**Kick-off: kitchen hutch cabinet**

Families in small flats keep a microwave, a rice cooker, crockery, cutlery and bottles with too little counter to hold them. We want a freestanding kitchen hutch: closed storage below, a worktop, open space above it, and a closed cupboard on top. Plan for 400 a year.

**Room**
- At most 1300 mm wide and 2000 mm high, and 520 mm from wall to foremost handle.
- Worktop level with 900 mm counters, on floors up to 8 mm out of level.
- Skirting boards are up to 15 mm thick. Wall studs stand at 455 mm centres.
- A vacuum head 80 mm high must reach the wall underneath.

**What it holds**
- Worktop: 25 kg, including a microwave 500 wide, 360 deep and 340 mm high. Heat must escape on all sides.
- An open shelf above it: 8 kg, with its height adjustable by at least 50 mm.
- A rice cooker 280 wide, 280 deep and 220 mm high, 8 kg with its contents. It must steam clear of the furniture without being lifted out.
- Bottles up to 250 mm tall, 8 kg. Cutlery, 4 kg. Lower cupboard, 4 kg on each level.
- Top cupboard: 260 mm plates, 8 kg in all.

**Use**
- Drawers open at least 225 mm and doors at least 90 degrees, ten times a day for ten years.
- Steam, spills and wet hands are normal.
- Power for two appliances, 1500 W together, from a 100 V, 15 A wall socket.
- Once installed, it must not tip under a 200 N pull at the highest handle with everything open and loaded.

**Delivery**
- At most 100 kg in all. Two people put it together at home with hand tools, and no unit they carry may exceed 65 kg.

Processes and suppliers are open.

# The design

**Loads and layout**

I round the loads up: 300 N on the worktop; 100 N each on the open shelf, under the cooker, among the bottles and in the top cupboard; 50 N for the cutlery and each lower cupboard level.

The first choice is what carries the top cupboard. Full-height board sides are simple, but glued up in the shop they make one unit of the whole hutch, and at nearly 90 kg that breaks the 65 kg limit. Short board sides standing on the worktop would need a back panel against racking, which shuts in the microwave's heat. I choose four thin steel posts, open all round. The hutch then splits into a base cabinet on a leg frame, an open frame and an upper cabinet.

The body is 1173 wide, 430 deep and 1800 high. The upper cabinet is only 330 deep and stands flush at the rear, which leaves the front 100 mm of worktop free overhead. Inside the sides there are 1125 mm. Three columns with 3 mm gaps give doors 371 wide; two doors would each sweep over half a metre into a small kitchen. One divider makes a 740.5 mm bay on the left and a 366.5 mm bay on the right. The left bay has the cutlery drawer over a two-door cupboard, and the right has the cooker over a deep bottle drawer.

**Getting the cooker out of its own steam**

A fixed shelf would steam the worktop's underside, so the cooker rides on a tray. Its panel starts 28 mm behind the worktop's nose. Slides with 255 mm of travel would bring out only 227 mm of it, too little for a 280 mm cooker. Full-extension slides travel 350 mm and bring out 322. The drawers need only 225 mm, so they take the simpler 255 mm slides. All are bought 35 × 350 mm ball slides, since wooden runners would wear and swell here.

The tray is 12 mm plywood on two battens. A fixed plywood floor beneath it keeps spills and the cooker's cord out of the bottle drawer, with 280 mm above that drawer's bottom for the bottles. Seventeen 8 mm holes in the back vent the bay's ceiling.

The twin outlet stays out of the bay. It has no cover, and a cooker may be left steaming inside, so damp could bring a shock or a fire; and a microwave's cord would have to come over the worktop's front edge, where a child can pull the microwave down by it. The outlet sits on the open frame's rear rail instead, 195 mm above the worktop and 100 mm to the left of the nearest vent. The cooker's cord leaves the bay through a 35 mm hole in the back, which passes its plug, and a split grommet closes round it. The hole is at the bay's left side, nearest the outlet.

**Boards, and the span over the cutlery drawer**

Panels are 18 mm oak-veneered MDF with a moisture-resistant core, cut and bored on a CNC router and varnished; only the cutlery drawer's front is painted, in black. At 400 a year a program and a boring jig are tooling enough. The process asks for stock thicknesses and round-ended grooves. Boards are cut 2 mm short for bought oak edging. Tops and bottoms get a 12 mm solid oak nose, because a 6 mm rounding would cut through the edging.

The worktop spans 740.5 mm over the cutlery drawer, with 3 mm above the drawer's front. Simply supported, with MDF at 3000 N/mm², 300 N in the middle gives 300 × 740.5³ / (48 × 3000 × 209,000) = 4 mm, and creep adds to that, so the front could jam. A 60 × 18 beech rail glued underneath makes the pair about six times as stiff, so the sag falls to about 0.7 mm. The drawer box is 66 high and passes 5 mm under the rail. The same rail serves below the drawer and under the upper top, where door bumpers stick to it.

The open shelf spans 1074 mm between its supports. In 18 mm plywood at 7000 N/mm², 100 N in the middle bends it 2.7 mm; MDF would bend 6. It bolts to steel angles welded inside the posts, at two heights 66 mm apart.

Doors hang on bought 35 mm cup hinges that open 100 degrees. Their bores are 13 mm deep in 18 mm board, which leaves 5. Drawer boxes are 12 mm MDF with 4 mm bottoms in grooves. Knobs are turned aluminium, each on one M4 screw.

**Steelwork**

Posts are 16 × 1.5 mm tube, welded to 25 × 4 mm flats that bolt to the worktop and the upper cabinet. The flat is the weak member against sway: its section modulus is 25 × 4² / 6 = 67 mm³, against 227 for the tube. So the flats are S355 and the rest S235. A rear rail ties the back posts, and an 80 mm piece of the same flat, welded to its front, takes the outlet's two M4 screws.

A plinth would stop the vacuum, so the base stands on four 20 mm tube legs, welded to two 25 mm box beams and two cross members. All of this is sawn from stock, TIG welded and powder coated. Closed tubes are vented, and bolt holes are drilled after welding from a template of the inserts, so weld distortion doesn't spoil the fit. M8 feet wind out 10 mm with their whole plug engaged.

**Keeping it upright**

The weight holds it with about 88 × 9.81 × 0.2 = 170 N m. A 200 N pull at the top knobs, 1.55 m up, makes 310. Even the 50 mm of depth that the room limit still allows would bring the first figure only to about 215, so I fix the hutch to the wall. Two bought steel angles stand 910 mm apart, on studs. Through its wall holes each has 30 × 2² / 6 = 20 mm³; at 235 N/mm² and a 17 mm lever it holds about 280 N. Two of them, 1.8 m up, add about 1000 N m, which is enough even if open, loaded drawers and doors cancel all of the 170. They keep the hutch 25 mm off the wall, which leaves room for the skirting and the cord.

**Order of assembly**

The shop welds and coats the frames and edges the boards. Rails and bay floor are dowelled between the uprights, these onto the bottom, the back slides into its grooves, and the top is glued on. Drawer boxes are glued round their bottoms. Then come drawers, tray and doors, and the outlet is screwed to the open frame. At home the leg frame bolts under the base, the open frame onto the worktop, the upper cabinet onto that from below, and then the shelf. Last, the cooker's plug is passed through the back and led up to the outlet, the brackets go on the wall, the hutch is pushed under them and they are screwed to its top.

**Check against the brief**

- Size: met. 1173 wide (limit 1300), 1802 high over the brackets (2000), and 469 from wall to knobs (520).
- Worktop height and floor: met, 900 mm with 10 mm of foot adjustment for 8.
- Skirting and studs: met, with a 25 mm gap for 15 mm boards and brackets two stud pitches apart.
- Vacuum: met, 95 mm under the cross members and 125 elsewhere, for a head of 80.
- Microwave: it fits. There are 389 mm under the lower shelf position and 400 mm from the nose to the rear foot strip. It stands to the left of the outlet, where there are 617 mm of width. Whether its heat escapes isn't shown: only 49 mm stay free above it, or 115 with the shelf raised, to be checked against its maker's clearances and in a heat test.
- Shelf adjustment: met, 66 mm for 50.
- Cooker: met if it stands at the front of the tray, with 322 mm in the open; the bay is 366 mm wide and 338 high above the tray.
- Bottles and plates: met, 280 mm high for 250 and 287 mm deep for 260.
- Loads: to be tested. The sags above are hand sums, and creep will add to them.
- Travel: met, 255 mm for drawers (225 asked) and 100 degrees for doors (90).
- Ten years' use, about 36,500 openings: to be tested.
- Power: met, by two sockets rated 1500 W in all. They are at the rear above the worktop, so the microwave's cord stays there. The reach of the cooker's cord is to be tested.
- Tipping: the brackets hold by calculation; their screws in the top and in a real wall are to be tested. Unfixed, the hutch fails this target.
- Mass: met, just under 90 kg of 100 (MDF 66, other wood 8, steelwork 10, hardware 4). The base cabinet without its legs is the heaviest unit, at about 54 kg of 65.
- Steam, spills and wet hands: to be tested on the varnish and edging, and at the outlet, for how far the vents' steam drifts.
- Assembly at home: to be tested with two people. The bolts take hexagon keys and the feet a 17 mm spanner, but the wall screws need drilled pilot holes.

Some weak spots stay open. The tray has no rear lip, and needs one to keep the cooker on. The lower right door, opened past 90 degrees, stands in front of the tray and the bottle drawer, and the upper middle door does the same to the door on its right; both need hinges stopped at 90. The rear inserts in the worktop and the upper bottom sit only 2 mm from the back's groove, so their row must move forward unless a pull-out test clears it. To change the cooker, the hutch has to be unscrewed from its brackets and pulled forward to pass the new plug through the back, then screwed on again; to avoid that, the back needs a draw-cord through its hole and a grommet that fits from inside.

Before release, the cooker's cord has to be tried with real cookers. With the tray fully out it runs about 540 mm from the cooker to the back, 330 up behind the worktop and 100 forward to the outlet, so it needs about 1 m. Whether it reaches, and doesn't snag as the tray goes in, only the trial will show.

design.py (build123d, millimetres) builds the pieces and their assembly, and ends with product, the parts list, where each made piece names the folder of its shop programs. Its other words: bodies: what moves as one, the first standing still; joins: how the copies of a body hold; joints: a tree, each at 0 in the pose drawn; stops: copies that meet at the end of a range; cables: drawn only; order: each copy with the way it comes from, and how far; show: about six seconds of the product at work; carries: the load of its use; yearly: how many are made in a year; spec: the ratings, loads, sizes and flows of such a product. Part 1 of 2:

FILE: design.py
from math import radians, tan

from build123d import *


# Cabinets. In each, y runs back from the nose of its top and z up from its floor.
WIDTH, BASE_D, HEIGHT, UPPER_D = 1173, 430, 1800, 330
BASE_Z, WORKTOP_Z, UPPER_Z = 150, 900, 1475
T = 18  # oak-veneered board, its MDF moisture resistant; core and face veneers are drawn as one
BAND, NOSE_W = 2, 12  # boards are cut this much short for their oak edging, and tops and bottoms for a solid oak nose
THIN, PANEL = 12, 4  # drawer boxes, tray and lips; backs and drawer bottoms
NOSE_R, EASE_R = 6, 2
OVERHANG, SIDE_Y, FRONT_Y, GAP = 6, 7, 10, 3
BUMPER_D, BUMPER_H = 8, 4
GROOVE_DEEP, BACK_LIP, FIT, PLAY = 5, 6, 0.4, 0.5
GROOVE_W = PANEL + FIT
UPPER_Y = BASE_D - UPPER_D
BASE_H, UPPER_H = WORKTOP_Z - BASE_Z - 2 * T, HEIGHT - UPPER_Z - 2 * T
INNER_X = WIDTH / 2 - OVERHANG - T
SIDE_X = INNER_X + T / 2
DOOR_W = (2 * INNER_X - 4 * GAP) / 3
COLUMN = DOOR_W + GAP
DIVIDER_X = COLUMN / 2
REAR_Y = FRONT_Y + T  # inner face of doors and fronts
DIVIDER_Y = REAR_Y + BUMPER_H
WIDE, NARROW = INNER_X + DIVIDER_X - T / 2, INNER_X - DIVIDER_X - T / 2  # the two bays
WIDE_X, NARROW_X = WIDE / 2 - INNER_X, INNER_X - NARROW / 2

# Fronts and knobs
BLACK_H, TRAY_Z, TRAY_H = 100, 382, 52
BLACK_Z = BASE_H - GAP - BLACK_H
LOWER_DOOR_H, UPPER_DOOR_H, DEEP_H = BLACK_Z - 2 * GAP, UPPER_H - 2 * GAP, TRAY_Z - TRAY_H - 2 * GAP
KNOB_D, KNOB_L, KNOB_HEAD, KNOB_IN, KNOB_END = 25, 24, 5, 36, 50
KNOB_STEM, KNOB_R, KNOB_EDGE = 14, 4, 1
WASHER_D, WASHER_BORE, WASHER_T = 12, 4.3, 1  # ISO 7093 M4, under each knob screw
KNOB_THREAD, KNOB_CORE, KNOB_TAPPED, KNOB_DRILLED = 4, 3.3, 14, 18  # M4

# Fastenings
DOWEL, PEG = (8, 30), (6, 25)  # beech dowels for 18 and 12 mm boards
DOWEL_IN = 12  # depth of a dowel's hole in a board's face
BASE_DOWELS, UPPER_DOWELS = (64, 208, 352), (96, 176, 256)
SCREW_D, SCREW_CLEAR, PILOT_D, PILOT_DEEP, SHORT_PILOT = 3.5, 4, 2.5, 15, 10.5
M6_INSERT, M4_INSERT = (6, 10, 13, 8), (4, 8, 13, 6.4)  # thread, outside, length, pilot
M4_CLEAR = 4.5
M4_WIDE, M6_WIDE = 5.5, 7.5  # bolt holes of the frames, drilled after welding from a template of the inserts
M4_PAN, M4_BUTTON, M6_BUTTON = (4, 8, 3.1), (4, 7.6, 2.2), (6, 10.5, 3.3)  # thread, head across and high

# Rails, bay floor and inside shelf, on the 32 mm system
PITCH, ROW = 32, 37
ROW_Y = DIVIDER_Y + ROW
RAIL_W, RAIL_DOWELS = 60, (14, 46)
RAIL_Z, TOP_RAIL_Z, STOP_RAIL_Z = BLACK_Z - GAP / 2, BASE_H - T / 2, UPPER_H - T / 2
BAY_FLOOR_Z = GAP + DEEP_H - T / 2
PIN_D, PIN_L, PIN_Z, PIN_YS = 5, 16, 302, (ROW_Y, ROW_Y + 9 * PITCH)
INSIDE_SHELF_Y, INSIDE_SHELF_D, PIN_COLLAR = 42, 375, 1
INSIDE_SHELF_L = WIDE - 2 * (PIN_COLLAR + PLAY)

# Cup hinge: 35 mm cup with the 48/6 screw pattern, plate holes 32 apart on the 37 mm row
CUP_D, CUP_DEEP, CUP_X, CUP_SCREWS, CUP_SCREW_X = 35, 13, 22, 48, 28
PIVOT, SWING, LEAF, ARM_W = (9, -10), 100, 2, 10  # from the door's inner hinged edge
LOWER_HINGES, UPPER_HINGES = (80, LOWER_DOOR_H - 80), (60, UPPER_DOOR_H - 60)
KNUCKLE_R, HINGE_PIN_R, NECK_R, NECK_T = 2.5, 1.5, 15, 3
PLATE_Y, PLATE_L, WING_W = ROW + 1, 36, 16  # from the door's inner face, with the hinge's own 1 mm door gap
INSET, HALF_OVERLAY = -GAP, (T - GAP) / 2  # where the hinge plate lies

# Ball slides 35 x 12.7 x 350, three-quarter extension for the drawers and full for the tray, and what they carry
SLIDE_H, SLIDE_L, STROKE = 35, 350, 255
STAGE = SLIDE_L / 2  # the tray travels two of these: its runners in the middle members, and these in the channels
SLIDE_T = 13  # as fitted: the slide takes up a side space of 12.7 to 13.5
CHANNEL_T, RACE_X, RACE_W, RACE_H, SLIDE_STOP = 11, 6, 8, 32, 3
INNER_RACE_X, INNER_RACE_W, INNER_RACE_H = 7.5, 4, 25
CHANNEL_YS = [ROW_Y + 4 * PITCH * i for i in range(3)]
BOX_L, REBATE, BOTTOM_Z, SLIDE_UP = SLIDE_L + 2 * BUMPER_H, 6, 8, 38
RUNNER_YS = [BOX_L / 2 + 4 * PITCH * i for i in (-1, 0, 1)]
SHALLOW_BOX_H, DEEP_BOX_H, BOX_UP = 66, 285, 14
BLACK_KNOBS = [(x * COLUMN / 2, BLACK_H / 2) for x in (-1, 1)]
DEEP_KNOBS = [(0, DEEP_H - KNOB_END)]
BLACK_SCREWS = [(x, BLACK_H / 2) for x in (-300, 0, 300)]
DEEP_SCREWS = [(x, z) for x in (-110, 110) for z in (60, 250)]
BLACK_X = -COLUMN / 2
TRAY_L, TRAY_LIP, HOUSING, PANEL_PEGS = 388, 6, 4, (-100, 100)
GRIP_L, GRIP_W, GRIP_DEEP, GRIP_R = 120, 22, 8, 8  # finger recess behind the front's lip
BATTEN_X, BATTEN_H = NARROW / 2 - SLIDE_T - T / 2, TRAY_H - TRAY_LIP - THIN
BATTEN_SLIDE = BATTEN_H - SLIDE_H / 2 - 2 * PLAY
TRAY_PEGS = [(x, BATTEN_H + THIN / 2) for x in PANEL_PEGS] + [(x, BATTEN_H / 2) for x in (-BATTEN_X, BATTEN_X)]
SHALLOW_SLIDE_Z, DEEP_SLIDE_Z = BLACK_Z + BOX_UP + SLIDE_UP, GAP + BOX_UP + SLIDE_UP
TRAY_SLIDE_Z = TRAY_Z - TRAY_H + BATTEN_SLIDE

# Outlet on the upper frame's rear rail, clear of the vents; the cooker's cord leaves the bay through a grommet in the back
OUTLET_X, OUTLET_T, OUTLET_L, OUTLET_H, OUTLET_SCREWS = 100, 26, 90, 44, 64
CORD_D, CORD_HOLE, CORD_X, CORD_Z = 7, 35, DIVIDER_X + T / 2 + 40, 640  # the hole passes the plug
AIR_D, AIR_Z, AIR_XS = 8, BASE_H - 20, [NARROW_X + PITCH / 2 * i for i in range(-8, 9)]  # vents under the bay's ceiling

# Anti-tip brackets on the upper top: each is screwed to the wall, leg down, and the hutch is pushed under it and screwed on
BRACKET_L, BRACKET_H, BRACKET_W, BRACKET_T = 100, 40, 40, 2
BRACKET_XS, BRACKET_SCREWS = (-455, 455), (60, 85)  # on studs at 455 pitch; from the wall
WALL_GAP, WALL_HOLE, WALL_HOLES, WALL_HOLE_Z = 25, 5, (-10, 10), 16  # the gap takes the cord and a skirting board

# Upper frame and open shelf
WALL = 1.5  # all tubes
POST_D, POST_X, POST_SPAN, FRAME_Y = 16, 570, 275, 275
STRIP_W, STRIP_T, BOLT_PITCH, END_BOLT = 25, 4, 340, 30
VENT_D, COPE, TUBE_R = 4, 4, 2
POST_H = UPPER_Z - WORKTOP_Z - 2 * STRIP_T
POST_YS = (FRAME_Y - POST_SPAN / 2, FRAME_Y + POST_SPAN / 2)
LONG_BOLTS = [BOLT_PITCH * (i - 1.5) for i in range(4)]
END_BOLTS = (END_BOLT - POST_SPAN / 2, POST_SPAN / 2 - END_BOLT)
FOOT_BOLTS = [(x, FRAME_Y + y) for x in (-POST_X, POST_X) for y in END_BOLTS] + [(x, POST_YS[1]) for x in LONG_BOLTS]
HEAD_BOLTS = FOOT_BOLTS + [(x, POST_YS[0]) for x in LONG_BOLTS]
BEARER, BEARER_T, BEARER_L, BEARER_ZS, REAR_RAIL_Z = 25, 3, 290, (1286, 1352), 1117
BEARER_X, BEARER_HOLE, BEARER_HOLES = POST_X - POST_D / 2, 17, (-90, 90)
SHELF_D, SHELF_GAP, LIP_H, LIP_SET_BACK = 280, 2, 24, 35
SHELF_L = 2 * (BEARER_X - BEARER_T - SHELF_GAP)
SHELF_Y, SHELF_Z = FRAME_Y - BEARER_L / 2, BEARER_ZS[0] + BEARER_T
SHELF_BOLTS = [(s * (BEARER_X - BEARER_HOLE), BEARER_L / 2 + y) for s in (-1, 1) for y in BEARER_HOLES]
REAR_PEGS, SIDE_PEGS = (-480, -160, 160, 480), (90, 200)
LIP_X = (SHELF_L - THIN) / 2

# Leg frame
LEG_D, LEG_X, LEG_SPAN = 20, 442, 400
BEAM, BEAM_L, BEAM_MITRE, CROSS_H = 25, 1116, 60, 30
CAP_L, CAP_T = 46, 2  # close the beams' slanted ends
SLANT = BEAM * tan(radians(BEAM_MITRE))
CROSS_W, CROSS_COPE, BEAM_BOLTS, KEY_HOLE = 15, 7, (-490, 0, 490), 12
PAD_H, PAD_FLATS, STUD_L = 8, 17, 25  # a 17 mm spanner turns the foot under load
PLUG_FLANGE, PLUG_L, PLUG_EDGE = 3, 15, 0.5
PLUG_THREAD, PLUG_PITCH, PLUG_CORE = 8, 1.25, 6.8  # M8; a foot winds out 10 mm with the whole plug engaged
LEG_L, SPIGOT_D, CROSS_L = BASE_Z - PAD_H - PLUG_FLANGE, LEG_D - 2 * WALL - FIT, LEG_SPAN - 2 * CROSS_COPE
LEGS = [(x, (BASE_D + s * LEG_SPAN) / 2, 0) for x in (-LEG_X, LEG_X) for s in (-1, 1)]
BEAM_YS = [(BASE_D + s * (LEG_SPAN - LEG_D - BEAM)) / 2 for s in (-1, 1)]
BASE_BOLTS = [(x, y) for y in BEAM_YS for x in BEAM_BOLTS]

UP, DOWN, LEFT, RIGHT, FORE, AFT = (0, 0, 1), (0, 0, -1), (-1, 0, 0), (1, 0, 0), (0, -1, 0), (0, 1, 0)
LOW, MID = Align.MIN, Align.CENTER


def facing(points, way):
    """Places at the points, each with its z axis along way."""
    return [Plane(p, z_dir=way).location for p in points]


def holes(points, way, d, depth=None):
    """Holes in the face that looks along way."""
    if points:
        with Locations(*facing(points, way)):
            Hole(d / 2, depth)


def screw_holes(points, way):
    with Locations(*facing(points, way)):
        CounterSinkHole(SCREW_CLEAR / 2, SCREW_D, counter_sink_angle=90)


def block(at, size, align=(MID, LOW, LOW), mode=Mode.ADD):
    with Locations(at):
        Box(*size, align=align, mode=mode)


def groove(at, size, align=(MID, LOW, LOW)):
    block(at, size, align, Mode.SUBTRACT)


def board(x, y, z, at=(0, 0, 0)):
    """A plain board, centred in x, from its front and lower edges."""
    with BuildPart() as p:
        with BuildSketch(Plane(at)):
            Rectangle(x, y, align=(MID, LOW))
        extrude(amount=z)
    return p.part


def end_depth(dowel):
    return dowel[1] - DOWEL_IN + 2


def back_y(depth):
    return depth - BACK_LIP - GROOVE_W


# ---- Oak noses and edging. Edging comes off the roll, and is glued on, trimmed flush and eased on the bander
def edging(length, depth=BAND, radius=EASE_R):
    """For a board's front edge."""
    with BuildPart() as p:
        with BuildSketch(Plane.YZ):
            RectangleRounded(depth + T, T, radius, align=LOW)
            Rectangle(depth, T, align=LOW, mode=Mode.INTERSECT)
        extrude(amount=length / 2, both=True)
    return p.part


def make_nose():
    return edging(WIDTH, NOSE_W, NOSE_R)


def deck_edging(depth):
    return board(BAND, depth - NOSE_W, T, (0, NOSE_W, 0))


def eased_board(width, height):
    with BuildPart() as p:
        add(board(width, T, height, (0, -T, 0)))
        fillet(p.faces().sort_by(Axis.Y)[0].edges(), EASE_R)
    return p.part


def front_core(width, height):
    return board(width - 2 * BAND, T, height - 2 * BAND, (0, -T, BAND))


def front_edging(height):  # the four strips round a door or front are drawn as one
    with BuildPart() as p:
        add(eased_board(DOOR_W, height))
        add(front_core(DOOR_W, height), mode=Mode.SUBTRACT)
    return p.part


# ---- Carcasses
def deck(depth, dowel_ys, is_top, bolts=(), screws=()):
    """A top or bottom: dowel holes and back groove inside, insert holes and pilots outside."""
    inside, outside = (0, T) if is_top else (T, 0)
    with BuildPart() as p:
        add(board(WIDTH - 2 * BAND, depth - NOSE_W, T, (0, NOSE_W, 0)))
        with BuildSketch(Plane.XY.offset(inside)):
            with Locations((0, back_y(depth) + GROOVE_W / 2)):
                SlotCenterToCenter(2 * (INNER_X + GROOVE_DEEP), GROOVE_W)
        extrude(amount=GROOVE_DEEP, both=True, mode=Mode.SUBTRACT)
        holes([(x, y, inside) for x in (-SIDE_X, DIVIDER_X, SIDE_X) for y in dowel_ys], UP, DOWEL[0], DOWEL_IN)
        holes([(x, y, outside) for x, y in bolts], UP, M6_INSERT[3], M6_INSERT[2] + 1)
        holes([(x, y, outside) for x, y in screws], UP, PILOT_D, PILOT_DEEP)
    return p.part


def make_worktop():
    return deck(BASE_D, BASE_DOWELS, True, FOOT_BOLTS)


def make_base_bottom():
    return deck(BASE_D, BASE_DOWELS, False, BASE_BOLTS)


def make_upper_top():
    return deck(UPPER_D, UPPER_DOWELS, True, screws=[(x, UPPER_D + WALL_GAP - y) for x in BRACKET_XS for y in BRACKET_SCREWS])


def make_upper_bottom():
    return deck(UPPER_D, UPPER_DOWELS, False, [(x, y - UPPER_Y) for x, y in HEAD_BOLTS])


def upright(front, rear, height, dowel_ys):
    with BuildPart() as p:
        add(board(T, rear - front - BAND, height, (0, front + BAND, 0)))
        holes([(0, y, z) for y in dowel_ys for z in (0, height)], UP, DOWEL[0], end_depth(DOWEL))
    return p.part


def fittings(side, hinges=(), slides=(), rails=(), shelf=False, bay_floor=False):
    """Holes in an upright's left (-1) or right (1) face."""
    x = side * T / 2
    holes([(x, REAR_Y + PLATE_Y, GAP + z + s * PITCH / 2) for z in hinges for s in (-1, 1)], RIGHT, PILOT_D, PILOT_DEEP)
    holes([(x, y, z) for z in slides for y in CHANNEL_YS], RIGHT, PILOT_D, PILOT_DEEP)
    holes([(x, DIVIDER_Y + y, z) for z in rails for y in RAIL_DOWELS], RIGHT, DOWEL[0], DOWEL_IN)
    if shelf:
        holes([(x, y, PIN_Z + i * PITCH) for y in PIN_YS for i in (-1, 0, 1)], RIGHT, PIN_D, PIN_L / 2)
    if bay_floor:
        holes([(x, y, BAY_FLOOR_Z) for y in BASE_DOWELS], RIGHT, DOWEL[0], DOWEL_IN)


def side_panel(depth, height, dowel_ys, inside, **fitted):
    with BuildPart() as p:
        add(upright(SIDE_Y, depth, height, dowel_ys))
        groove((inside * T / 2, back_y(depth), 0), (2 * GROOVE_DEEP, GROOVE_W, height))
        fittings(inside, **fitted)
    return p.part


def make_base_left_side():
    return side_panel(BASE_D, BASE_H, BASE_DOWELS, 1, hinges=LOWER_HINGES, slides=[SHALLOW_SLIDE_Z], rails=[RAIL_Z, TOP_RAIL_Z], shelf=True)


def make_base_right_side():
    return side_panel(BASE_D, BASE_H, BASE_DOWELS, -1, slides=[DEEP_SLIDE_Z, TRAY_SLIDE_Z], bay_floor=True)


def make_upper_left_side():
    return side_panel(UPPER_D, UPPER_H, UPPER_DOWELS, 1, hinges=UPPER_HINGES, rails=[STOP_RAIL_Z])


def make_upper_right_side():
    return side_panel(UPPER_D, UPPER_H, UPPER_DOWELS, -1, hinges=UPPER_HINGES)


def make_base_divider():
    with BuildPart() as p:
        add(upright(DIVIDER_Y, back_y(BASE_D), BASE_H, BASE_DOWELS))
        fittings(-1, hinges=LOWER_HINGES, slides=[SHALLOW_SLIDE_Z], rails=[RAIL_Z, TOP_RAIL_Z], shelf=True)
        fittings(1, slides=[DEEP_SLIDE_Z, TRAY_SLIDE_Z], bay_floor=True)
    return p.part


def make_upper_divider():
    with BuildPart() as p:
        add(upright(DIVIDER_Y, back_y(UPPER_D), UPPER_H, UPPER_DOWELS))
        fittings(-1, hinges=UPPER_HINGES, rails=[STOP_RAIL_Z])
    return p.part


def tie(length, front, rear, dowel_ys):
    """A level board, dowelled between two uprights."""
    with BuildPart() as p:
        add(board(length, rear - front, T, (0, front, -T / 2)))
        holes([(s * length / 2, y, 0) for s in (-1, 1) for y in dowel_ys], RIGHT, DOWEL[0], end_depth(DOWEL))
    return p.part


def make_long_rail():  # two carry door bumpers; the third is glued under the worktop and stiffens it over the drawer
    return tie(WIDE, 0, RAIL_W, RAIL_DOWELS)


def make_bay_floor():  # under the tray: it keeps spills and the cooker's cord out of the deep drawer
    return tie(NARROW, DIVIDER_Y + BAND, back_y(BASE_D), BASE_DOWELS)


def back(height):
    return board(2 * (INNER_X + GROOVE_DEEP - PLAY), PANEL, height + 2 * GROOVE_DEEP - PLAY, (0, 0, -GROOVE_DEEP))


def make_base_back():
    with BuildPart() as p:
        add(back(BASE_H))
        holes([(CORD_X, 0, CORD_Z)], FORE, CORD_HOLE)
        holes([(x, 0, AIR_Z) for x in AIR_XS], FORE, AIR_D)
    return p.part


def make_upper_back():
    return back(UPPER_H)


def make_inside_shelf():
    return board(INSIDE_SHELF_L, INSIDE_SHELF_D - BAND, T, (0, BAND, 0))


# ---- Doors and fronts: the inner face is y = 0
def front(blank, knobs, screws):
    with BuildPart() as p:
        add(blank)
        holes([(x, 0, z) for x, z in knobs], AFT, M4_CLEAR)
        holes([(x, 0, z) for x, z in screws], AFT, PILOT_D, PILOT_DEEP)
    return p.part


def door(height, hinges, knob_z, hand):
    """hand is -1 for a door hinged at its left edge, 1 at its right."""
    screws = [(hand * (DOOR_W / 2 - CUP_SCREW_X), z + s * CUP_SCREWS / 2) for z in hinges for s in (-1, 1)]
    with BuildPart() as p:
        add(front(front_core(DOOR_W, height), [(hand * (KNOB_IN - DOOR_W / 2), knob_z)], screws))
        holes([(hand * (DOOR_W / 2 - CUP_X), 0, z) for z in hinges], AFT, CUP_D, CUP_DEEP)
    return p.part


LOWER_DOOR = (LOWER_DOOR_H, LOWER_HINGES, LOWER_DOOR_H - KNOB_END)
UPPER_DOOR = (UPPER_DOOR_H, UPPER_HINGES, KNOB_END)


def make_lower_left_door():
    return door(*LOWER_DOOR, -1)


def make_lower_right_door():
    return door(*LOWER_DOOR, 1)


def make_upper_left_door():
    return door(*UPPER_DOOR, -1)


def make_upper_right_door():
    return door(*UPPER_DOOR, 1)


def make_black_front():  # painted all round, so it takes no edging
    return front(eased_board(DOOR_W + COLUMN, BLACK_H), BLACK_KNOBS, BLACK_SCREWS)


def make_deep_front():
    return front(front_core(DOOR_W, DEEP_H), DEEP_KNOBS, DEEP_SCREWS)


def make_knob():
    stem, neck = KNOB_STEM / 2, KNOB_L - KNOB_HEAD
    with BuildPart() as p:
        with BuildSketch(Plane.XZ) as s:
            Polygon((0, 0), (stem, 0), (stem, neck), (KNOB_D / 2, neck), (KNOB_D / 2, KNOB_L), (0, KNOB_L), align=None)
            fillet(s.vertices().sort_by_distance((stem, neck))[0], KNOB_R)
            fillet(s.vertices().group_by(Axis.X)[-1], KNOB_EDGE)
        revolve(axis=Axis.Z)
        holes([(0, 0, 0)], DOWN, KNOB_THREAD, KNOB_TAPPED)
        holes([(0, 0, 0)], DOWN, KNOB_CORE, KNOB_DRILLED)
    return p.part


# ---- Drawer boxes: ends glued in the sides' rebates, the bottom in grooves
def box_inside(bay):
    return bay - 2 * (SLIDE_T + THIN)


def box_side(height):
    """The left side; turned end for end it is the right one."""
    with BuildPart() as p:
        add(board(THIN, BOX_L, height, (0, -BOX_L / 2, 0)))
        for y in (-BOX_L / 2, BOX_L / 2 - THIN):
            groove((THIN / 2, y, 0), (2 * REBATE, THIN, height))
        groove((THIN / 2, -BOX_L / 2, BOTTOM_Z), (2 * GROOVE_DEEP, BOX_L, GROOVE_W))
        holes([(-THIN / 2, y - BOX_L / 2, SLIDE_UP) for y in RUNNER_YS], LEFT, PILOT_D, SHORT_PILOT)
    return p.part


def box_end(bay, height, shift=0, knobs=(), screws=()):
    with BuildPart() as p:
        add(board(box_inside(bay) + 2 * REBATE, THIN, height))
        groove((0, THIN - GROOVE_DEEP, BOTTOM_Z), (bay, GROOVE_DEEP, GROOVE_W))
        holes([(x + shift, THIN, z - BOX_UP) for x, z in knobs], AFT, M4_CLEAR)
        if screws:
            screw_holes([(x + shift, THIN, z - BOX_UP) for x, z in screws], AFT)
    return p.part

def box_bottom(bay):
    tongues = 2 * (GROOVE_DEEP - PLAY)
    length = BOX_L - 2 * THIN + tongues
    return board(box_inside(bay) + tongues, length, PANEL, (0, -length / 2, 0))


def make_shallow_box_side():
    return box_side(SHALLOW_BOX_H)


def make_shallow_box_front():
    return box_end(WIDE, SHALLOW_BOX_H, BLACK_X - WIDE_X, BLACK_KNOBS, BLACK_SCREWS)


def make_shallow_box_back():
    return box_end(WIDE, SHALLOW_BOX_H)


def make_shallow_box_bottom():
    return box_bottom(WIDE)

def make_deep_box_side():
    return box_side(DEEP_BOX_H)


def make_deep_box_front():
    return box_end(NARROW, DEEP_BOX_H, COLUMN - NARROW_X, DEEP_KNOBS, DEEP_SCREWS)


def make_deep_box_back():
    return box_end(NARROW, DEEP_BOX_H)


def make_deep_box_bottom():
    return box_bottom(NARROW)


# ---- Tray
def make_tray_front():
    with BuildPart() as p:
        add(front_core(DOOR_W, TRAY_H))
        holes([(x + NARROW_X - COLUMN, 0, z) for x, z in TRAY_PEGS], AFT, PEG[0], DOWEL_IN)
    return p.part


def make_tray_panel():
    with BuildPart() as p:
        add(board(NARROW - 2 * GAP, TRAY_L, THIN))
        for x in (-BATTEN_X, BATTEN_X):  # housings for the battens
            groove((x, 0, 0), (T + FIT, TRAY_L, HOUSING))
        with BuildSketch(Plane.XY.offset(THIN)):
            RectangleRounded(GRIP_L, 2 * GRIP_W, GRIP_R)
        extrude(amount=-GRIP_DEEP, mode=Mode.SUBTRACT)
        holes([(x, 0, THIN / 2) for x in PANEL_PEGS], FORE, PEG[0], end_depth(PEG))
    return p.part


def make_tray_batten():
    with BuildPart() as p:
        add(board(T, TRAY_L, BATTEN_H + HOUSING))
        holes([(0, y, BATTEN_SLIDE) for y in RUNNER_YS], RIGHT, PILOT_D)
        holes([(0, 0, BATTEN_H / 2)], FORE, PEG[0], end_depth(PEG))
    return p.part


# ---- Open shelf
LIP_PEGS = [(x, SHELF_D - THIN / 2) for x in REAR_PEGS] + [(x, y) for x in (-LIP_X, LIP_X) for y in SIDE_PEGS]


def make_open_shelf():
    with BuildPart() as p:
        add(board(SHELF_L, SHELF_D - BAND, T, (0, BAND, 0)))
        fillet(p.edges().filter_by(Axis.Y).group_by(Axis.Z)[0], EASE_R)  # clears the bearers' roots
        holes([(x, y, T) for x, y in LIP_PEGS], UP, PEG[0], DOWEL_IN)
        holes([(x, y, 0) for x, y in SHELF_BOLTS], DOWN, M4_INSERT[3], M4_INSERT[2] + 1)
    return p.part


def make_rear_lip():
    with BuildPart() as p:
        add(board(SHELF_L, THIN, LIP_H))
        holes([(x, THIN / 2, 0) for x in REAR_PEGS], DOWN, PEG[0], end_depth(PEG))
    return p.part


def make_side_lip():
    with BuildPart() as p:
        with BuildSketch(Plane.YZ):
            Polygon((LIP_SET_BACK, 0), (SHELF_D - THIN, 0), (SHELF_D - THIN, LIP_H), (LIP_SET_BACK + LIP_H, LIP_H), align=None)
        extrude(amount=THIN / 2, both=True)
        holes([(0, y, 0) for y in SIDE_PEGS], DOWN, PEG[0], end_depth(PEG))
    return p.part


# ---- Steelwork: TIG welded, then powder coated
def tube(d, length):
    with BuildPart() as p:
        with BuildSketch():
            Circle(d / 2)
            Circle(d / 2 - WALL, mode=Mode.SUBTRACT)
        extrude(amount=length)
    return p.part


def box_tube(w, h, length):
    with BuildPart() as p:
        with BuildSketch(Plane.YZ):
            RectangleRounded(w, h, TUBE_R)
            RectangleRounded(w - 2 * WALL, h - 2 * WALL, TUBE_R - WALL, mode=Mode.SUBTRACT)
        extrude(amount=length / 2, both=True)
    return p.part


def make_post():
    return tube(POST_D, POST_H)


def make_rear_rail():
    with BuildPart() as p:
        with Locations(Plane.YZ.offset(COPE - POST_X)):
            add(tube(POST_D, 2 * (POST_X - COPE)))
        holes([(-POST_X, 0, 0), (POST_X, 0, 0)], UP, POST_D)  # coped to the posts
        holes([(0, POST_D / 2, 0)], AFT, VENT_D, POST_D / 2)
    return p.part


def make_end_strip():
    with BuildPart() as p:
        with BuildSketch():
            Rectangle(STRIP_W, POST_SPAN + STRIP_W)
        extrude(amount=STRIP_T)
        holes([(0, y, 0) for y in END_BOLTS], UP, M6_WIDE)
        holes([(0, s * POST_SPAN / 2, 0) for s in (-1, 1)], UP, VENT_D)
    return p.part


def make_long_strip():
    with BuildPart() as p:
        with BuildSketch():
            Rectangle(2 * POST_X - STRIP_W, STRIP_W)
        extrude(amount=STRIP_T)
        holes([(x, 0, 0) for x in LONG_BOLTS], UP, M6_WIDE)
    return p.part


def make_outlet_plate():
    """In the outlet's frame: behind it, with tapped holes for its screws."""
    height = OUTLET_SCREWS + WING_W
    with BuildPart() as p:
        add(board(STRIP_T, STRIP_W, height, (STRIP_T / 2, -STRIP_W / 2, -height / 2)))
        holes([(0, 0, s * OUTLET_SCREWS / 2) for s in (-1, 1)], RIGHT, M4_BUTTON[0])
    return p.part


def make_bearer():  # rolled angle, drawn without its root radius
    with BuildPart() as p:
        with BuildSketch(Plane.XZ):
            Rectangle(BEARER, BEARER_T, align=LOW)
            Rectangle(BEARER_T, BEARER, align=LOW)
        extrude(amount=BEARER_L / 2, both=True)
        holes([(BEARER_HOLE, y, 0) for y in BEARER_HOLES], UP, M4_WIDE)
    return p.part


def make_leg():
    return tube(LEG_D, LEG_L)


def make_leg_plug():
    with BuildPart() as p:
        Cylinder(LEG_D / 2, PLUG_FLANGE, align=(MID, MID, LOW))
        Cylinder(SPIGOT_D / 2, PLUG_L, align=(MID, MID, LOW))
        chamfer(p.edges().filter_by(GeomType.CIRCLE).sort_by(Axis.Z)[-1], PLUG_EDGE)
        Hole(PLUG_THREAD / 2)
    return p.part


def make_base_beam():
    with BuildPart() as p:
        add(box_tube(BEAM, BEAM, BEAM_L))
        with BuildSketch(Plane.XZ):
            Polygon((SLANT - BEAM_L / 2, -BEAM / 2), (BEAM_L / 2 - SLANT, -BEAM / 2), (BEAM_L / 2, BEAM / 2), (-BEAM_L / 2, BEAM / 2), align=None)
        extrude(amount=BEAM, both=True, mode=Mode.INTERSECT)
        holes([(x, 0, 0) for x in BEAM_BOLTS], UP, M6_WIDE)
        holes([(x, 0, -BEAM / 2) for x in BEAM_BOLTS], DOWN, KEY_HOLE, BEAM / 2)  # the bolts' heads pass these
    return p.part


def make_beam_cap():
    return board(CAP_L, BEAM, CAP_T, (0, -BEAM / 2, -CAP_T))


def make_cross_member():
    with BuildPart() as p:
        add(box_tube(CROSS_W, CROSS_H, CROSS_L))
        holes([(s * LEG_SPAN / 2, 0, 0) for s in (-1, 1)], UP, LEG_D)  # coped to the legs
        holes([(0, 0, -CROSS_H / 2)], DOWN, VENT_D, CROSS_H / 2)
    return p.part


# ---- Bought units and standard parts
def make_hinge_cup():
    """In the frame of a left-hinged door."""
    with BuildPart() as p:
        with BuildSketch(Plane.XZ):
            with Locations((CUP_X, 0)):
                Circle((CUP_D - PLAY) / 2)
        extrude(amount=CUP_DEEP - FIT)
        with BuildSketch(Plane.XZ):
            with Locations((CUP_SCREW_X, 0)):
                SlotCenterToCenter(CUP_SCREWS, WING_W, rotation=90)
        extrude(amount=-LEAF)
        with BuildSketch():  # the arm's room; its slanted wall is the opening stop
            with Locations(Location(PIVOT, SWING - 90)):
                Circle(KNUCKLE_R + FIT / 2)
                with Locations((-NECK_T / 2, PIVOT[1])):
                    Rectangle(0.75 * CUP_D, 0.75 * CUP_D, align=LOW)
        extrude(amount=ARM_W / 2 + 0.1, both=True, mode=Mode.SUBTRACT)
        with Locations(PIVOT):
            Cylinder(HINGE_PIN_R, ARM_W + LEAF)
        screw_holes([(CUP_SCREW_X, LEAF, s * CUP_SCREWS / 2) for s in (-1, 1)], AFT)
    return p.part


def hinge_rib():
    """The plate's dovetail rib, on which the arm clips."""
    with BuildPart() as p:
        with BuildSketch(Plane.XZ):
            Polygon((LEAF, -2), (LEAF + 4, -3), (LEAF + 4, 3), (LEAF, 2), align=None)
        extrude(amount=PLATE_L / 2, both=True)
    return p.part


def make_hinge_plate():
    with BuildPart() as p:
        with BuildSketch(Plane.YZ):
            SlotCenterToCenter(PITCH, WING_W, rotation=90)
            Rectangle(PLATE_L, ARM_W)
        extrude(amount=LEAF)
        add(hinge_rib())
        screw_holes([(LEAF, 0, s * PITCH / 2) for s in (-1, 1)], RIGHT)
    return p.part


def make_hinge_arm(wall):
    """Swan-neck arm, cranked for a plate at x = wall."""
    outer, body_x = NECK_R + NECK_T, PIVOT[0] + 8
    with BuildPart() as p:
        with BuildSketch():
            with Locations(PIVOT):
                Circle(outer)
                Circle(NECK_R, mode=Mode.SUBTRACT)
                Rectangle(outer, outer, align=LOW, mode=Mode.INTERSECT)
                Rectangle(outer, NECK_T, align=(LOW, MID))
                Circle(KNUCKLE_R)
                Circle(HINGE_PIN_R + 0.05, mode=Mode.SUBTRACT)
            with Locations((body_x, PIVOT[1] + NECK_R)):
                Rectangle(body_x - HALF_OVERLAY - LEAF, PLATE_Y - PLATE_L / 2, align=(Align.MAX, LOW))
            with Locations((body_x, PLATE_Y + PLATE_L / 2)):
                Rectangle(body_x - wall - LEAF, PLATE_L + 4, align=Align.MAX)
        extrude(amount=ARM_W / 2, both=True)
        with Locations((wall, PLATE_Y, 0)):
            add(hinge_rib(), mode=Mode.SUBTRACT)
    return p.part


def make_slide_channel(stop_x=RACE_X + 1):
    """On a wall at x = 0, with its out-stop in front and its in-stop behind."""
    with BuildPart() as p:
        with BuildSketch(Plane.XZ):
            Rectangle(CHANNEL_T, SLIDE_H, align=(LOW, MID))
            with Locations((RACE_X, 0)):
                SlotOverall(RACE_H, RACE_W, rotation=90, mode=Mode.SUBTRACT)
                Rectangle(RACE_X, RACE_H - RACE_W + 1, align=(LOW, MID), mode=Mode.SUBTRACT)
        extrude(amount=-SLIDE_L)
        block((0, 0, 0), (stop_x, SLIDE_STOP, 10), (LOW, LOW, MID))
        block((0, SLIDE_L - SLIDE_STOP, 0), (CHANNEL_T, SLIDE_STOP, SLIDE_H), (LOW, LOW, MID))
        screw_holes([(LEAF, y - DIVIDER_Y, 0) for y in CHANNEL_YS], RIGHT)
    return p.part


def make_slide_runner(x, w, h, travel, length):
    with BuildPart() as p:
        with BuildSketch(Plane.XZ):
            with Locations((x, 0)):
                SlotOverall(h - 0.1, w - 0.1, rotation=90)
                Rectangle(SLIDE_T - x, h - w, align=(LOW, MID))
            Rectangle(SLIDE_T - LEAF, h - w - 2 * LEAF, align=(LOW, MID), mode=Mode.SUBTRACT)
        extrude(amount=-length)
        block((x - 1, SLIDE_STOP + travel, 0), (SLIDE_T - x, 2 * SLIDE_STOP, 10), (LOW, LOW, MID))
        screw_holes([(SLIDE_T - LEAF, y - BUMPER_H, 0) for y in RUNNER_YS], LEFT)
    return p.part


def make_tray_slide_middle():
    """Runs in the channel's race, and has a race and both stops for the runner."""
    web, length = INNER_RACE_X - INNER_RACE_W / 2, SLIDE_L - SLIDE_STOP
    with BuildPart() as p:
        with BuildSketch(Plane.XZ):
            with Locations((RACE_X, 0)):
                SlotOverall(RACE_H - 0.1, RACE_W - 0.1, rotation=90)
            Rectangle(2 * LEAF, 20, align=(LOW, MID), mode=Mode.SUBTRACT)
            with Locations((INNER_RACE_X, 0)):
                SlotOverall(INNER_RACE_H, INNER_RACE_W, rotation=90, mode=Mode.SUBTRACT)
                Rectangle(RACE_X, INNER_RACE_H - INNER_RACE_W + 1, align=(LOW, MID), mode=Mode.SUBTRACT)
        extrude(amount=-length)
        block((LEAF + PLAY, SLIDE_STOP + STAGE, 0), (LEAF, 2 * SLIDE_STOP, 10), (LOW, LOW, MID))
        block((web, 0, 0), (SLIDE_STOP, SLIDE_STOP, 10), (LOW, LOW, MID))
        block((web, length - SLIDE_STOP, 0), (SLIDE_STOP, SLIDE_STOP, INNER_RACE_H), (LOW, LOW, MID))
    return p.part


def make_wall_bracket():
    """The wall is y = 0, and the hutch's top z = 0."""
    with BuildPart() as p:
        block((0, -BRACKET_L, BRACKET_T - BRACKET_H), (BRACKET_W, BRACKET_L, BRACKET_H))
        groove((0, -BRACKET_L - BRACKET_T, -BRACKET_H), (BRACKET_W, BRACKET_L, BRACKET_H))
        across = p.edges().filter_by(Axis.X)
        inner, outer = (across.sort_by_distance(at)[0] for at in ((0, -BRACKET_T, 0), (0, 0, BRACKET_T)))
        fillet(inner, BRACKET_T)
        fillet(outer, 2 * BRACKET_T)
        screw_holes([(0, -y, BRACKET_T) for y in BRACKET_SCREWS], UP)
        holes([(x, 0, -WALL_HOLE_Z) for x in WALL_HOLES], AFT, WALL_HOLE)
    return p.part


def make_outlet():
    with BuildPart() as p:
        with BuildSketch(Plane.YZ):
            RectangleRounded(OUTLET_L, OUTLET_H, 6)
        extrude(amount=-OUTLET_T)
        with BuildSketch(Plane.YZ):
            SlotCenterToCenter(OUTLET_SCREWS, WING_W, rotation=90)
        extrude(amount=-LEAF)
        with BuildSketch(Plane.YZ.offset(-OUTLET_T)):  # two JIS C 8303 sockets: blades 12.7 apart
            with GridLocations(40, 12.7, 2, 2):
                Rectangle(7, 2.2)
        extrude(amount=18, mode=Mode.SUBTRACT)
        holes([(-LEAF, 0, s * OUTLET_SCREWS / 2) for s in (-1, 1)], LEFT, M4_CLEAR)
    return p.part


def make_plug():
    with BuildPart() as p:
        with BuildSketch(Plane.YZ):
            RectangleRounded(24, 14, 4)
        extrude(amount=-30)
        with BuildSketch(Plane.YZ.offset(-30)):
            with GridLocations(12.7, 1, 2, 1):
                Rectangle(1.5, 6.3)
        extrude(amount=-17)
    return p.part


def turned(*outline):
    with BuildPart() as p:
        with BuildSketch(Plane.XZ):
            Polygon(*outline, align=None)
        revolve(axis=Axis.Z)
    return p.part


def make_grommet():
    r, bore = CORD_HOLE / 2, CORD_D / 2
    return turned((bore, -2), (r + 1.5, -2), (r + 1.5, 0), (r, 0), (r, PANEL), (r + 3, PANEL), (r + 3, PANEL + 2), (bore, PANEL + 2))


def make_wood_screw(length):
    r = SCREW_D / 2
    return turned((0, -length), (0.15, -length), (r, 1.2 * SCREW_D - length), (r, -r), (SCREW_D, 0), (0, 0))


def make_machine_screw(d, head_d, head_h, length):
    with BuildPart() as p:
        Cylinder(head_d / 2, head_h, align=(MID, MID, LOW))
        fillet(p.edges().sort_by(Axis.Z)[-1], 0.85 * head_h)
        Cylinder(d / 2, length, align=(MID, MID, Align.MAX))
    return p.part


def make_washer():
    return turned((WASHER_BORE / 2, 0), (WASHER_D / 2, 0), (WASHER_D / 2, WASHER_T), (WASHER_BORE / 2, WASHER_T))


def make_insert(thread, outside, length, _):
    return turned((thread / 2, -length), (outside / 2, -length), (outside / 2, 0), (thread / 2, 0))


def make_dowel(d, length):
    """Its origin is on the joint; its short end goes into the board's face, along +z."""
    with BuildPart() as p:
        with Locations((0, 0, DOWEL_IN - 1)):
            Cylinder(d / 2 - 0.04, length, align=(MID, MID, Align.MAX))
        chamfer(p.edges().filter_by(GeomType.CIRCLE), 0.8)
    return p.part


def make_shelf_pin():
    with BuildPart() as p:
        with BuildSketch(Plane.YZ):
            Circle(PIN_D / 2)
        extrude(amount=PLAY - PIN_L / 2)
        block((0, 0, 0), (10, 8, PIN_D), (LOW, MID, MID))
        block((0, 0, 0), (PIN_COLLAR, 8, 12), (LOW, MID, LOW))
    return p.part


def make_bumper():
    return turned((0, -BUMPER_H), (BUMPER_D / 2 - 0.7, -BUMPER_H), (BUMPER_D / 2, 0), (0, 0))


def make_foot():
    with BuildPart() as p:
        with BuildSketch():
            RegularPolygon(PAD_FLATS / 2, 6, major_radius=False)
        extrude(amount=PAD_H)
        chamfer(p.faces().sort_by(Axis.Z)[0].edges(), 1)
        Cylinder(PLUG_THREAD / 2, PAD_H + STUD_L, align=(MID, MID, LOW))
    return p.part


# ---- Where things stand
BASE, UPPER = Pos(0, 0, BASE_Z + T), Pos(0, UPPER_Y, UPPER_Z + T)
SHALLOW, DEEP = BASE * Pos(WIDE_X, REAR_Y, BLACK_Z + BOX_UP), BASE * Pos(NARROW_X, REAR_Y, GAP + BOX_UP)
BLACK_FRONT, DEEP_FRONT = BASE * Pos(BLACK_X, REAR_Y, BLACK_Z), BASE * Pos(COLUMN, REAR_Y, GAP)
TRAY, SHELF = BASE * Pos(NARROW_X, REAR_Y, TRAY_Z - TRAY_H), Pos(0, SHELF_Y, SHELF_Z)
OUTLET = Pos(OUTLET_X, POST_YS[1] - POST_D / 2 - STRIP_T, REAR_RAIL_Z) * Rot(0, 0, 90)
PLUG = Pos(-480, BASE_D + WALL_GAP / 2, 7)
GROMMET = BASE * facing([(CORD_X, back_y(BASE_D), CORD_Z)], AFT)[0]
TRAY_FRONT, BAY_FLOOR = TRAY * Pos(COLUMN - NARROW_X, 0, 0), BASE * Pos(NARROW_X, 0, BAY_FLOOR_Z)
INSIDE_SHELF = BASE * Pos(WIDE_X, INSIDE_SHELF_Y, PIN_Z + PIN_D / 2)
DECKS = [frame * Pos(0, 0, z) for frame, height in ((BASE, BASE_H), (UPPER, UPPER_H)) for z in (-T, height)]
BRACKETS = [Pos(x, BASE_D + WALL_GAP, HEIGHT) for x in BRACKET_XS]
ABOUT = Rot(0, 0, 180)
DOORS = {  # place, hand, sizes, kind of hinge
    "lower left door": (BASE * Pos(-COLUMN, REAR_Y, GAP), -1, LOWER_DOOR, INSET),
    "upper left door": (UPPER * Pos(-COLUMN, REAR_Y, GAP), -1, UPPER_DOOR, INSET),
    "upper right door": (UPPER * Pos(COLUMN, REAR_Y, GAP), 1, UPPER_DOOR, INSET),
    "upper middle door": (UPPER * Pos(0, REAR_Y, GAP), 1, UPPER_DOOR, HALF_OVERLAY),
    "lower right door": (BASE * Pos(0, REAR_Y, GAP), 1, LOWER_DOOR, HALF_OVERLAY),
}
DOOR_AT = [at for at, *_ in DOORS.values()]
HINGES = [(at * Pos(hand * DOOR_W / 2, 0, z) * Rot(0, 90 + 90 * hand, 0), wall) for at, hand, (_, zs, _), wall in DOORS.values() for z in zs]

DOOR_KNOBS = [at * Pos(hand * (KNOB_IN - DOOR_W / 2), 0, z) for at, hand, (_, _, z), _ in DOORS.values()]
DRAWER_KNOBS = [at * Pos(x, 0, z) for at, knobs in ((BLACK_FRONT, BLACK_KNOBS), (DEEP_FRONT, DEEP_KNOBS)) for x, z in knobs]
SLIDES = [BASE * Pos(x + s * bay / 2, DIVIDER_Y, z) * Rot(0, 90 + 90 * s, 0)
          for x, bay, z in ((WIDE_X, WIDE, SHALLOW_SLIDE_Z), (NARROW_X, NARROW, DEEP_SLIDE_Z), (NARROW_X, NARROW, TRAY_SLIDE_Z)) for s in (-1, 1)]
RAILS = [frame * Pos(WIDE_X, DIVIDER_Y, z) for frame, z in ((BASE, RAIL_Z), (UPPER, STOP_RAIL_Z), (BASE, TOP_RAIL_Z))]
BUMPERS = [(BASE, -DIVIDER_X - KNOB_IN, RAIL_Z - 5), (UPPER, -DIVIDER_X - KNOB_IN, STOP_RAIL_Z - 3), (UPPER, DIVIDER_X + 3, KNOB_END),
           (UPPER, KNOB_IN - DIVIDER_X, STOP_RAIL_Z - 3), (BASE, KNOB_IN - DIVIDER_X, RAIL_Z - 5)]


def on(frame, points, way):
    return [frame * place for place in facing(points, way)]

def carcass_dowels(frame, height, ys):
    return [place for z, way in ((0, DOWN), (height, UP)) for place in on(frame, [(x, y, z) for x in (-SIDE_X, DIVIDER_X, SIDE_X) for y in ys], way)]


def tie_dowels(frame, length, ys):
    return [place for s in (-1, 1) for place in on(frame, [(s * length / 2, y, 0) for y in ys], (s, 0, 0))]


def upright_fronts(frame, height):
    return [frame * Pos(x - T / 2, y, height / 2) * Rot(0, 90, 0) for x, y in ((-SIDE_X, SIDE_Y), (DIVIDER_X, DIVIDER_Y), (SIDE_X, SIDE_Y))]


if __name__ == "__main__":
    dowel, peg, knob, cup = make_dowel(*DOWEL), make_dowel(*PEG), make_knob(), make_hinge_cup()
    screw, short_screw, long_screw = make_wood_screw(16), make_wood_screw(12), make_wood_screw(25)
    bolt, insert = make_machine_screw(*M6_BUTTON, 12), make_insert(*M6_INSERT)
    upper_right_door, plate = make_upper_right_door(), make_hinge_plate()
    seats = (facing([(x, y, BASE_Z) for x, y in BASE_BOLTS], DOWN) + facing([(x, y, WORKTOP_Z) for x, y in FOOT_BOLTS], UP)
             + facing([(x, y, UPPER_Z) for x, y in HEAD_BOLTS], DOWN))
    shelf_seats = on(SHELF, [(x, y, 0) for x, y in SHELF_BOLTS], DOWN)
    legs = [Pos(at) for at in LEGS]
    strip_zs = (WORKTOP_Z, UPPER_Z - STRIP_T)
    assembly = Compound(children=[
        DECKS[0] * make_base_bottom(),  # Base bottom-1
        DECKS[1] * make_worktop(),  # Worktop-1
        BASE * Pos(-SIDE_X, 0, 0) * make_base_left_side(),  # Base left side-1
        BASE * Pos(SIDE_X, 0, 0) * make_base_right_side(),  # Base right side-1
        BASE * Pos(DIVIDER_X, 0, 0) * make_base_divider(),  # Base divider-1
        BASE * Pos(0, back_y(BASE_D), 0) * make_base_back(),  # Base back-1
        DECKS[2] * make_upper_bottom(),  # Upper bottom-1
        DECKS[3] * make_upper_top(),  # Upper top-1
        UPPER * Pos(-SIDE_X, 0, 0) * make_upper_left_side(),  # Upper left side-1
        UPPER * Pos(SIDE_X, 0, 0) * make_upper_right_side(),  # Upper right side-1
        UPPER * Pos(DIVIDER_X, 0, 0) * make_upper_divider(),  # Upper divider-1
        UPPER * Pos(0, back_y(UPPER_D), 0) * make_upper_back(),  # Upper back-1
        *[at * make_nose() for at in DECKS],  # Nose
        *[at * Pos(s * (WIDTH - BAND) / 2, 0, 0) * deck_edging(BASE_D) for at in DECKS[:2] for s in (-1, 1)],  # Base deck edging
        *[at * Pos(s * (WIDTH - BAND) / 2, 0, 0) * deck_edging(UPPER_D) for at in DECKS[2:] for s in (-1, 1)],  # Upper deck edging
        *[at * edging(BASE_H) for at in upright_fronts(BASE, BASE_H)],  # Base upright edging
        *[at * edging(UPPER_H) for at in upright_fronts(UPPER, UPPER_H)],  # Upper upright edging
        *[at * make_long_rail() for at in RAILS],  # Long rail
        BAY_FLOOR * make_bay_floor(),  # Bay floor-1
        BAY_FLOOR * Pos(0, DIVIDER_Y, -T / 2) * edging(NARROW),  # Bay floor edging-1
        *[at * dowel for at in carcass_dowels(BASE, BASE_H, BASE_DOWELS) + carcass_dowels(UPPER, UPPER_H, UPPER_DOWELS)],  # Dowel
        *[at * dowel for frame in RAILS for at in tie_dowels(frame, WIDE, RAIL_DOWELS)],  # Rail dowel
        *[at * dowel for at in tie_dowels(BAY_FLOOR, NARROW, BASE_DOWELS)],  # Floor dowel
        *[at * make_wall_bracket() for at in BRACKETS],  # Wall bracket
        *[p * screw for at in BRACKETS for p in on(at, [(0, -y, BRACKET_T) for y in BRACKET_SCREWS], UP)],  # Bracket screw
        *[BASE * Pos(WIDE_X + s * WIDE / 2, y, PIN_Z) * Rot(0, 0, 90 + 90 * s) * make_shelf_pin() for s in (-1, 1) for y in PIN_YS],  # Shelf pin
        INSIDE_SHELF * make_inside_shelf(),  # Inside shelf-1
        INSIDE_SHELF * edging(INSIDE_SHELF_L),  # Inside shelf edging-1
        *[on(frame, [(x, DIVIDER_Y, z)], AFT)[0] * make_bumper() for frame, x, z in BUMPERS],  # Bumper
        DOOR_AT[0] * make_lower_left_door(),  # Lower left door-1
        DOOR_AT[1] * make_upper_left_door(),  # Upper left door-1
        *[at * upper_right_door for at in DOOR_AT[2:4]],  # Upper right door
        DOOR_AT[4] * make_lower_right_door(),  # Lower right door-1
        *[at * front_edging(LOWER_DOOR_H) for at in (DOOR_AT[0], DOOR_AT[4])],  # Lower door edging
        *[at * front_edging(UPPER_DOOR_H) for at in DOOR_AT[1:4]],  # Upper door edging
        *[at * cup for at, wall in HINGES if wall == INSET],  # Inset hinge cup
        *[at * make_hinge_arm(wall) for at, wall in HINGES if wall == INSET],  # Inset hinge arm
        *[at * Pos(wall, PLATE_Y, 0) * plate for at, wall in HINGES if wall == INSET],  # Inset hinge plate
        *[at * cup for at, wall in HINGES if wall != INSET],  # Overlay hinge cup
        *[at * make_hinge_arm(wall) for at, wall in HINGES if wall != INSET],  # Overlay hinge arm
        *[at * Pos(wall, PLATE_Y, 0) * plate for at, wall in HINGES if wall != INSET],  # Overlay hinge plate
        *[p * screw for at, _ in HINGES for p in on(at, [(CUP_SCREW_X, LEAF, s * CUP_SCREWS / 2) for s in (-1, 1)], AFT)],  # Cup screw
        *[p * screw for at, wall in HINGES for p in on(at, [(wall + LEAF, PLATE_Y, s * PITCH / 2) for s in (-1, 1)], RIGHT)],  # Plate screw
        *[on(at, [(0, -T, 0)], FORE)[0] * knob for at in DOOR_KNOBS + DRAWER_KNOBS],  # Knob
        *[on(at, [(0, y, 0)], AFT)[0] * make_washer() for knobs, y in ((DOOR_KNOBS, 0), (DRAWER_KNOBS, THIN)) for at in knobs],  # Washer
        *[on(at, [(0, WASHER_T, 0)], AFT)[0] * make_machine_screw(*M4_PAN, 30) for at in DOOR_KNOBS],  # Door knob screw
        *[on(at, [(0, THIN + WASHER_T, 0)], AFT)[0] * make_machine_screw(*M4_PAN, 40) for at in DRAWER_KNOBS],  # Drawer knob screw
        BLACK_FRONT * make_black_front(),  # Black front-1
        SHALLOW * make_shallow_box_front(),  # Shallow box front-1
        SHALLOW * Pos(0, BOX_L, 0) * ABOUT * make_shallow_box_back(),  # Shallow box back-1
        *[SHALLOW * Pos(0, BOX_L / 2, 0) * Rot(0, 0, a) * Pos(-(box_inside(WIDE) + THIN) / 2, 0, 0) * make_shallow_box_side() for a in (0, 180)],  # Shallow box side
        SHALLOW * Pos(0, BOX_L / 2, BOTTOM_Z) * make_shallow_box_bottom(),  # Shallow box bottom-1
        DEEP_FRONT * make_deep_front(),  # Deep front-1
        DEEP_FRONT * front_edging(DEEP_H),  # Deep front edging-1
        DEEP * make_deep_box_front(),  # Deep box front-1
        DEEP * Pos(0, BOX_L, 0) * ABOUT * make_deep_box_back(),  # Deep box back-1
        *[DEEP * Pos(0, BOX_L / 2, 0) * Rot(0, 0, a) * Pos(-(box_inside(NARROW) + THIN) / 2, 0, 0) * make_deep_box_side() for a in (0, 180)],  # Deep box side
        DEEP * Pos(0, BOX_L / 2, BOTTOM_Z) * make_deep_box_bottom(),  # Deep box bottom-1
        *[p * long_screw for at, screws in ((BLACK_FRONT, BLACK_SCREWS), (DEEP_FRONT, DEEP_SCREWS)) for p in on(at, [(x, THIN, z) for x, z in screws], AFT)],  # Front screw
        TRAY_FRONT * make_tray_front(),  # Tray front-1
        TRAY_FRONT * front_edging(TRAY_H),  # Tray front edging-1
        TRAY * Pos(0, 0, BATTEN_H) * make_tray_panel(),  # Tray panel-1
        *[TRAY * Pos(x, 0, 0) * make_tray_batten() for x in (-BATTEN_X, BATTEN_X)],  # Tray batten
        *[at * peg for at in on(TRAY, [(x, 0, z) for x, z in TRAY_PEGS], FORE)],  # Tray dowel
        *[at * make_slide_channel() for at in SLIDES[:4]],  # Slide channel
        *[at * make_slide_runner(RACE_X, RACE_W, RACE_H, STROKE, SLIDE_L - SLIDE_STOP) for at in SLIDES[:4]],  # Slide runner
        *[at * make_slide_channel(2 * LEAF - PLAY) for at in SLIDES[4:]],  # Tray slide channel
        *[at * make_tray_slide_middle() for at in SLIDES[4:]],  # Tray slide middle
        *[at * make_slide_runner(INNER_RACE_X, INNER_RACE_W, INNER_RACE_H, STAGE, SLIDE_L - 2 * SLIDE_STOP) for at in SLIDES[4:]],  # Tray slide runner
        *[p * screw for at in SLIDES for p in on(at, [(LEAF, y - DIVIDER_Y, 0) for y in CHANNEL_YS], RIGHT)],  # Channel screw
        *[p * short_screw for at in SLIDES for p in on(at, [(SLIDE_T - LEAF, y - BUMPER_H, 0) for y in RUNNER_YS], LEFT)],  # Runner screw
        OUTLET * make_outlet(),  # Outlet-1
        *[at * make_machine_screw(*M4_BUTTON, 8) for at in on(OUTLET, [(-LEAF, 0, s * OUTLET_SCREWS / 2) for s in (-1, 1)], LEFT)],  # Outlet screw
        GROMMET * make_grommet(),  # Grommet-1
        PLUG * make_plug(),  # Plug-1
        *[at * Pos(0, 0, PAD_H + PLUG_FLANGE) * make_leg() for at in legs],  # Leg
        *[at * Pos(0, 0, PAD_H) * make_leg_plug() for at in legs],  # Leg plug
        *[at * make_foot() for at in legs],  # Foot
        *[Pos(0, y, BASE_Z - BEAM / 2) * make_base_beam() for y in BEAM_YS],  # Base beam
        *[Pos(s * (BEAM_L - SLANT) / 2, y, BASE_Z - BEAM / 2) * Rot(0, s * (BEAM_MITRE - 90), 0) * make_beam_cap() for y in BEAM_YS for s in (-1, 1)],  # Beam cap
        *[Pos(x, BASE_D / 2, BASE_Z - BEAM - CROSS_H / 2) * Rot(0, 0, 90) * make_cross_member() for x in (-LEG_X, LEG_X)],  # Cross member
        *[Pos(x, y, WORKTOP_Z + STRIP_T) * make_post() for x in (-POST_X, POST_X) for y in POST_YS],  # Post
        *[Pos(x, FRAME_Y, z) * make_end_strip() for x in (-POST_X, POST_X) for z in strip_zs],  # End strip
        *[Pos(0, POST_YS[i], strip_zs[k]) * make_long_strip() for i, k in ((1, 0), (1, 1), (0, 1))],  # Long strip
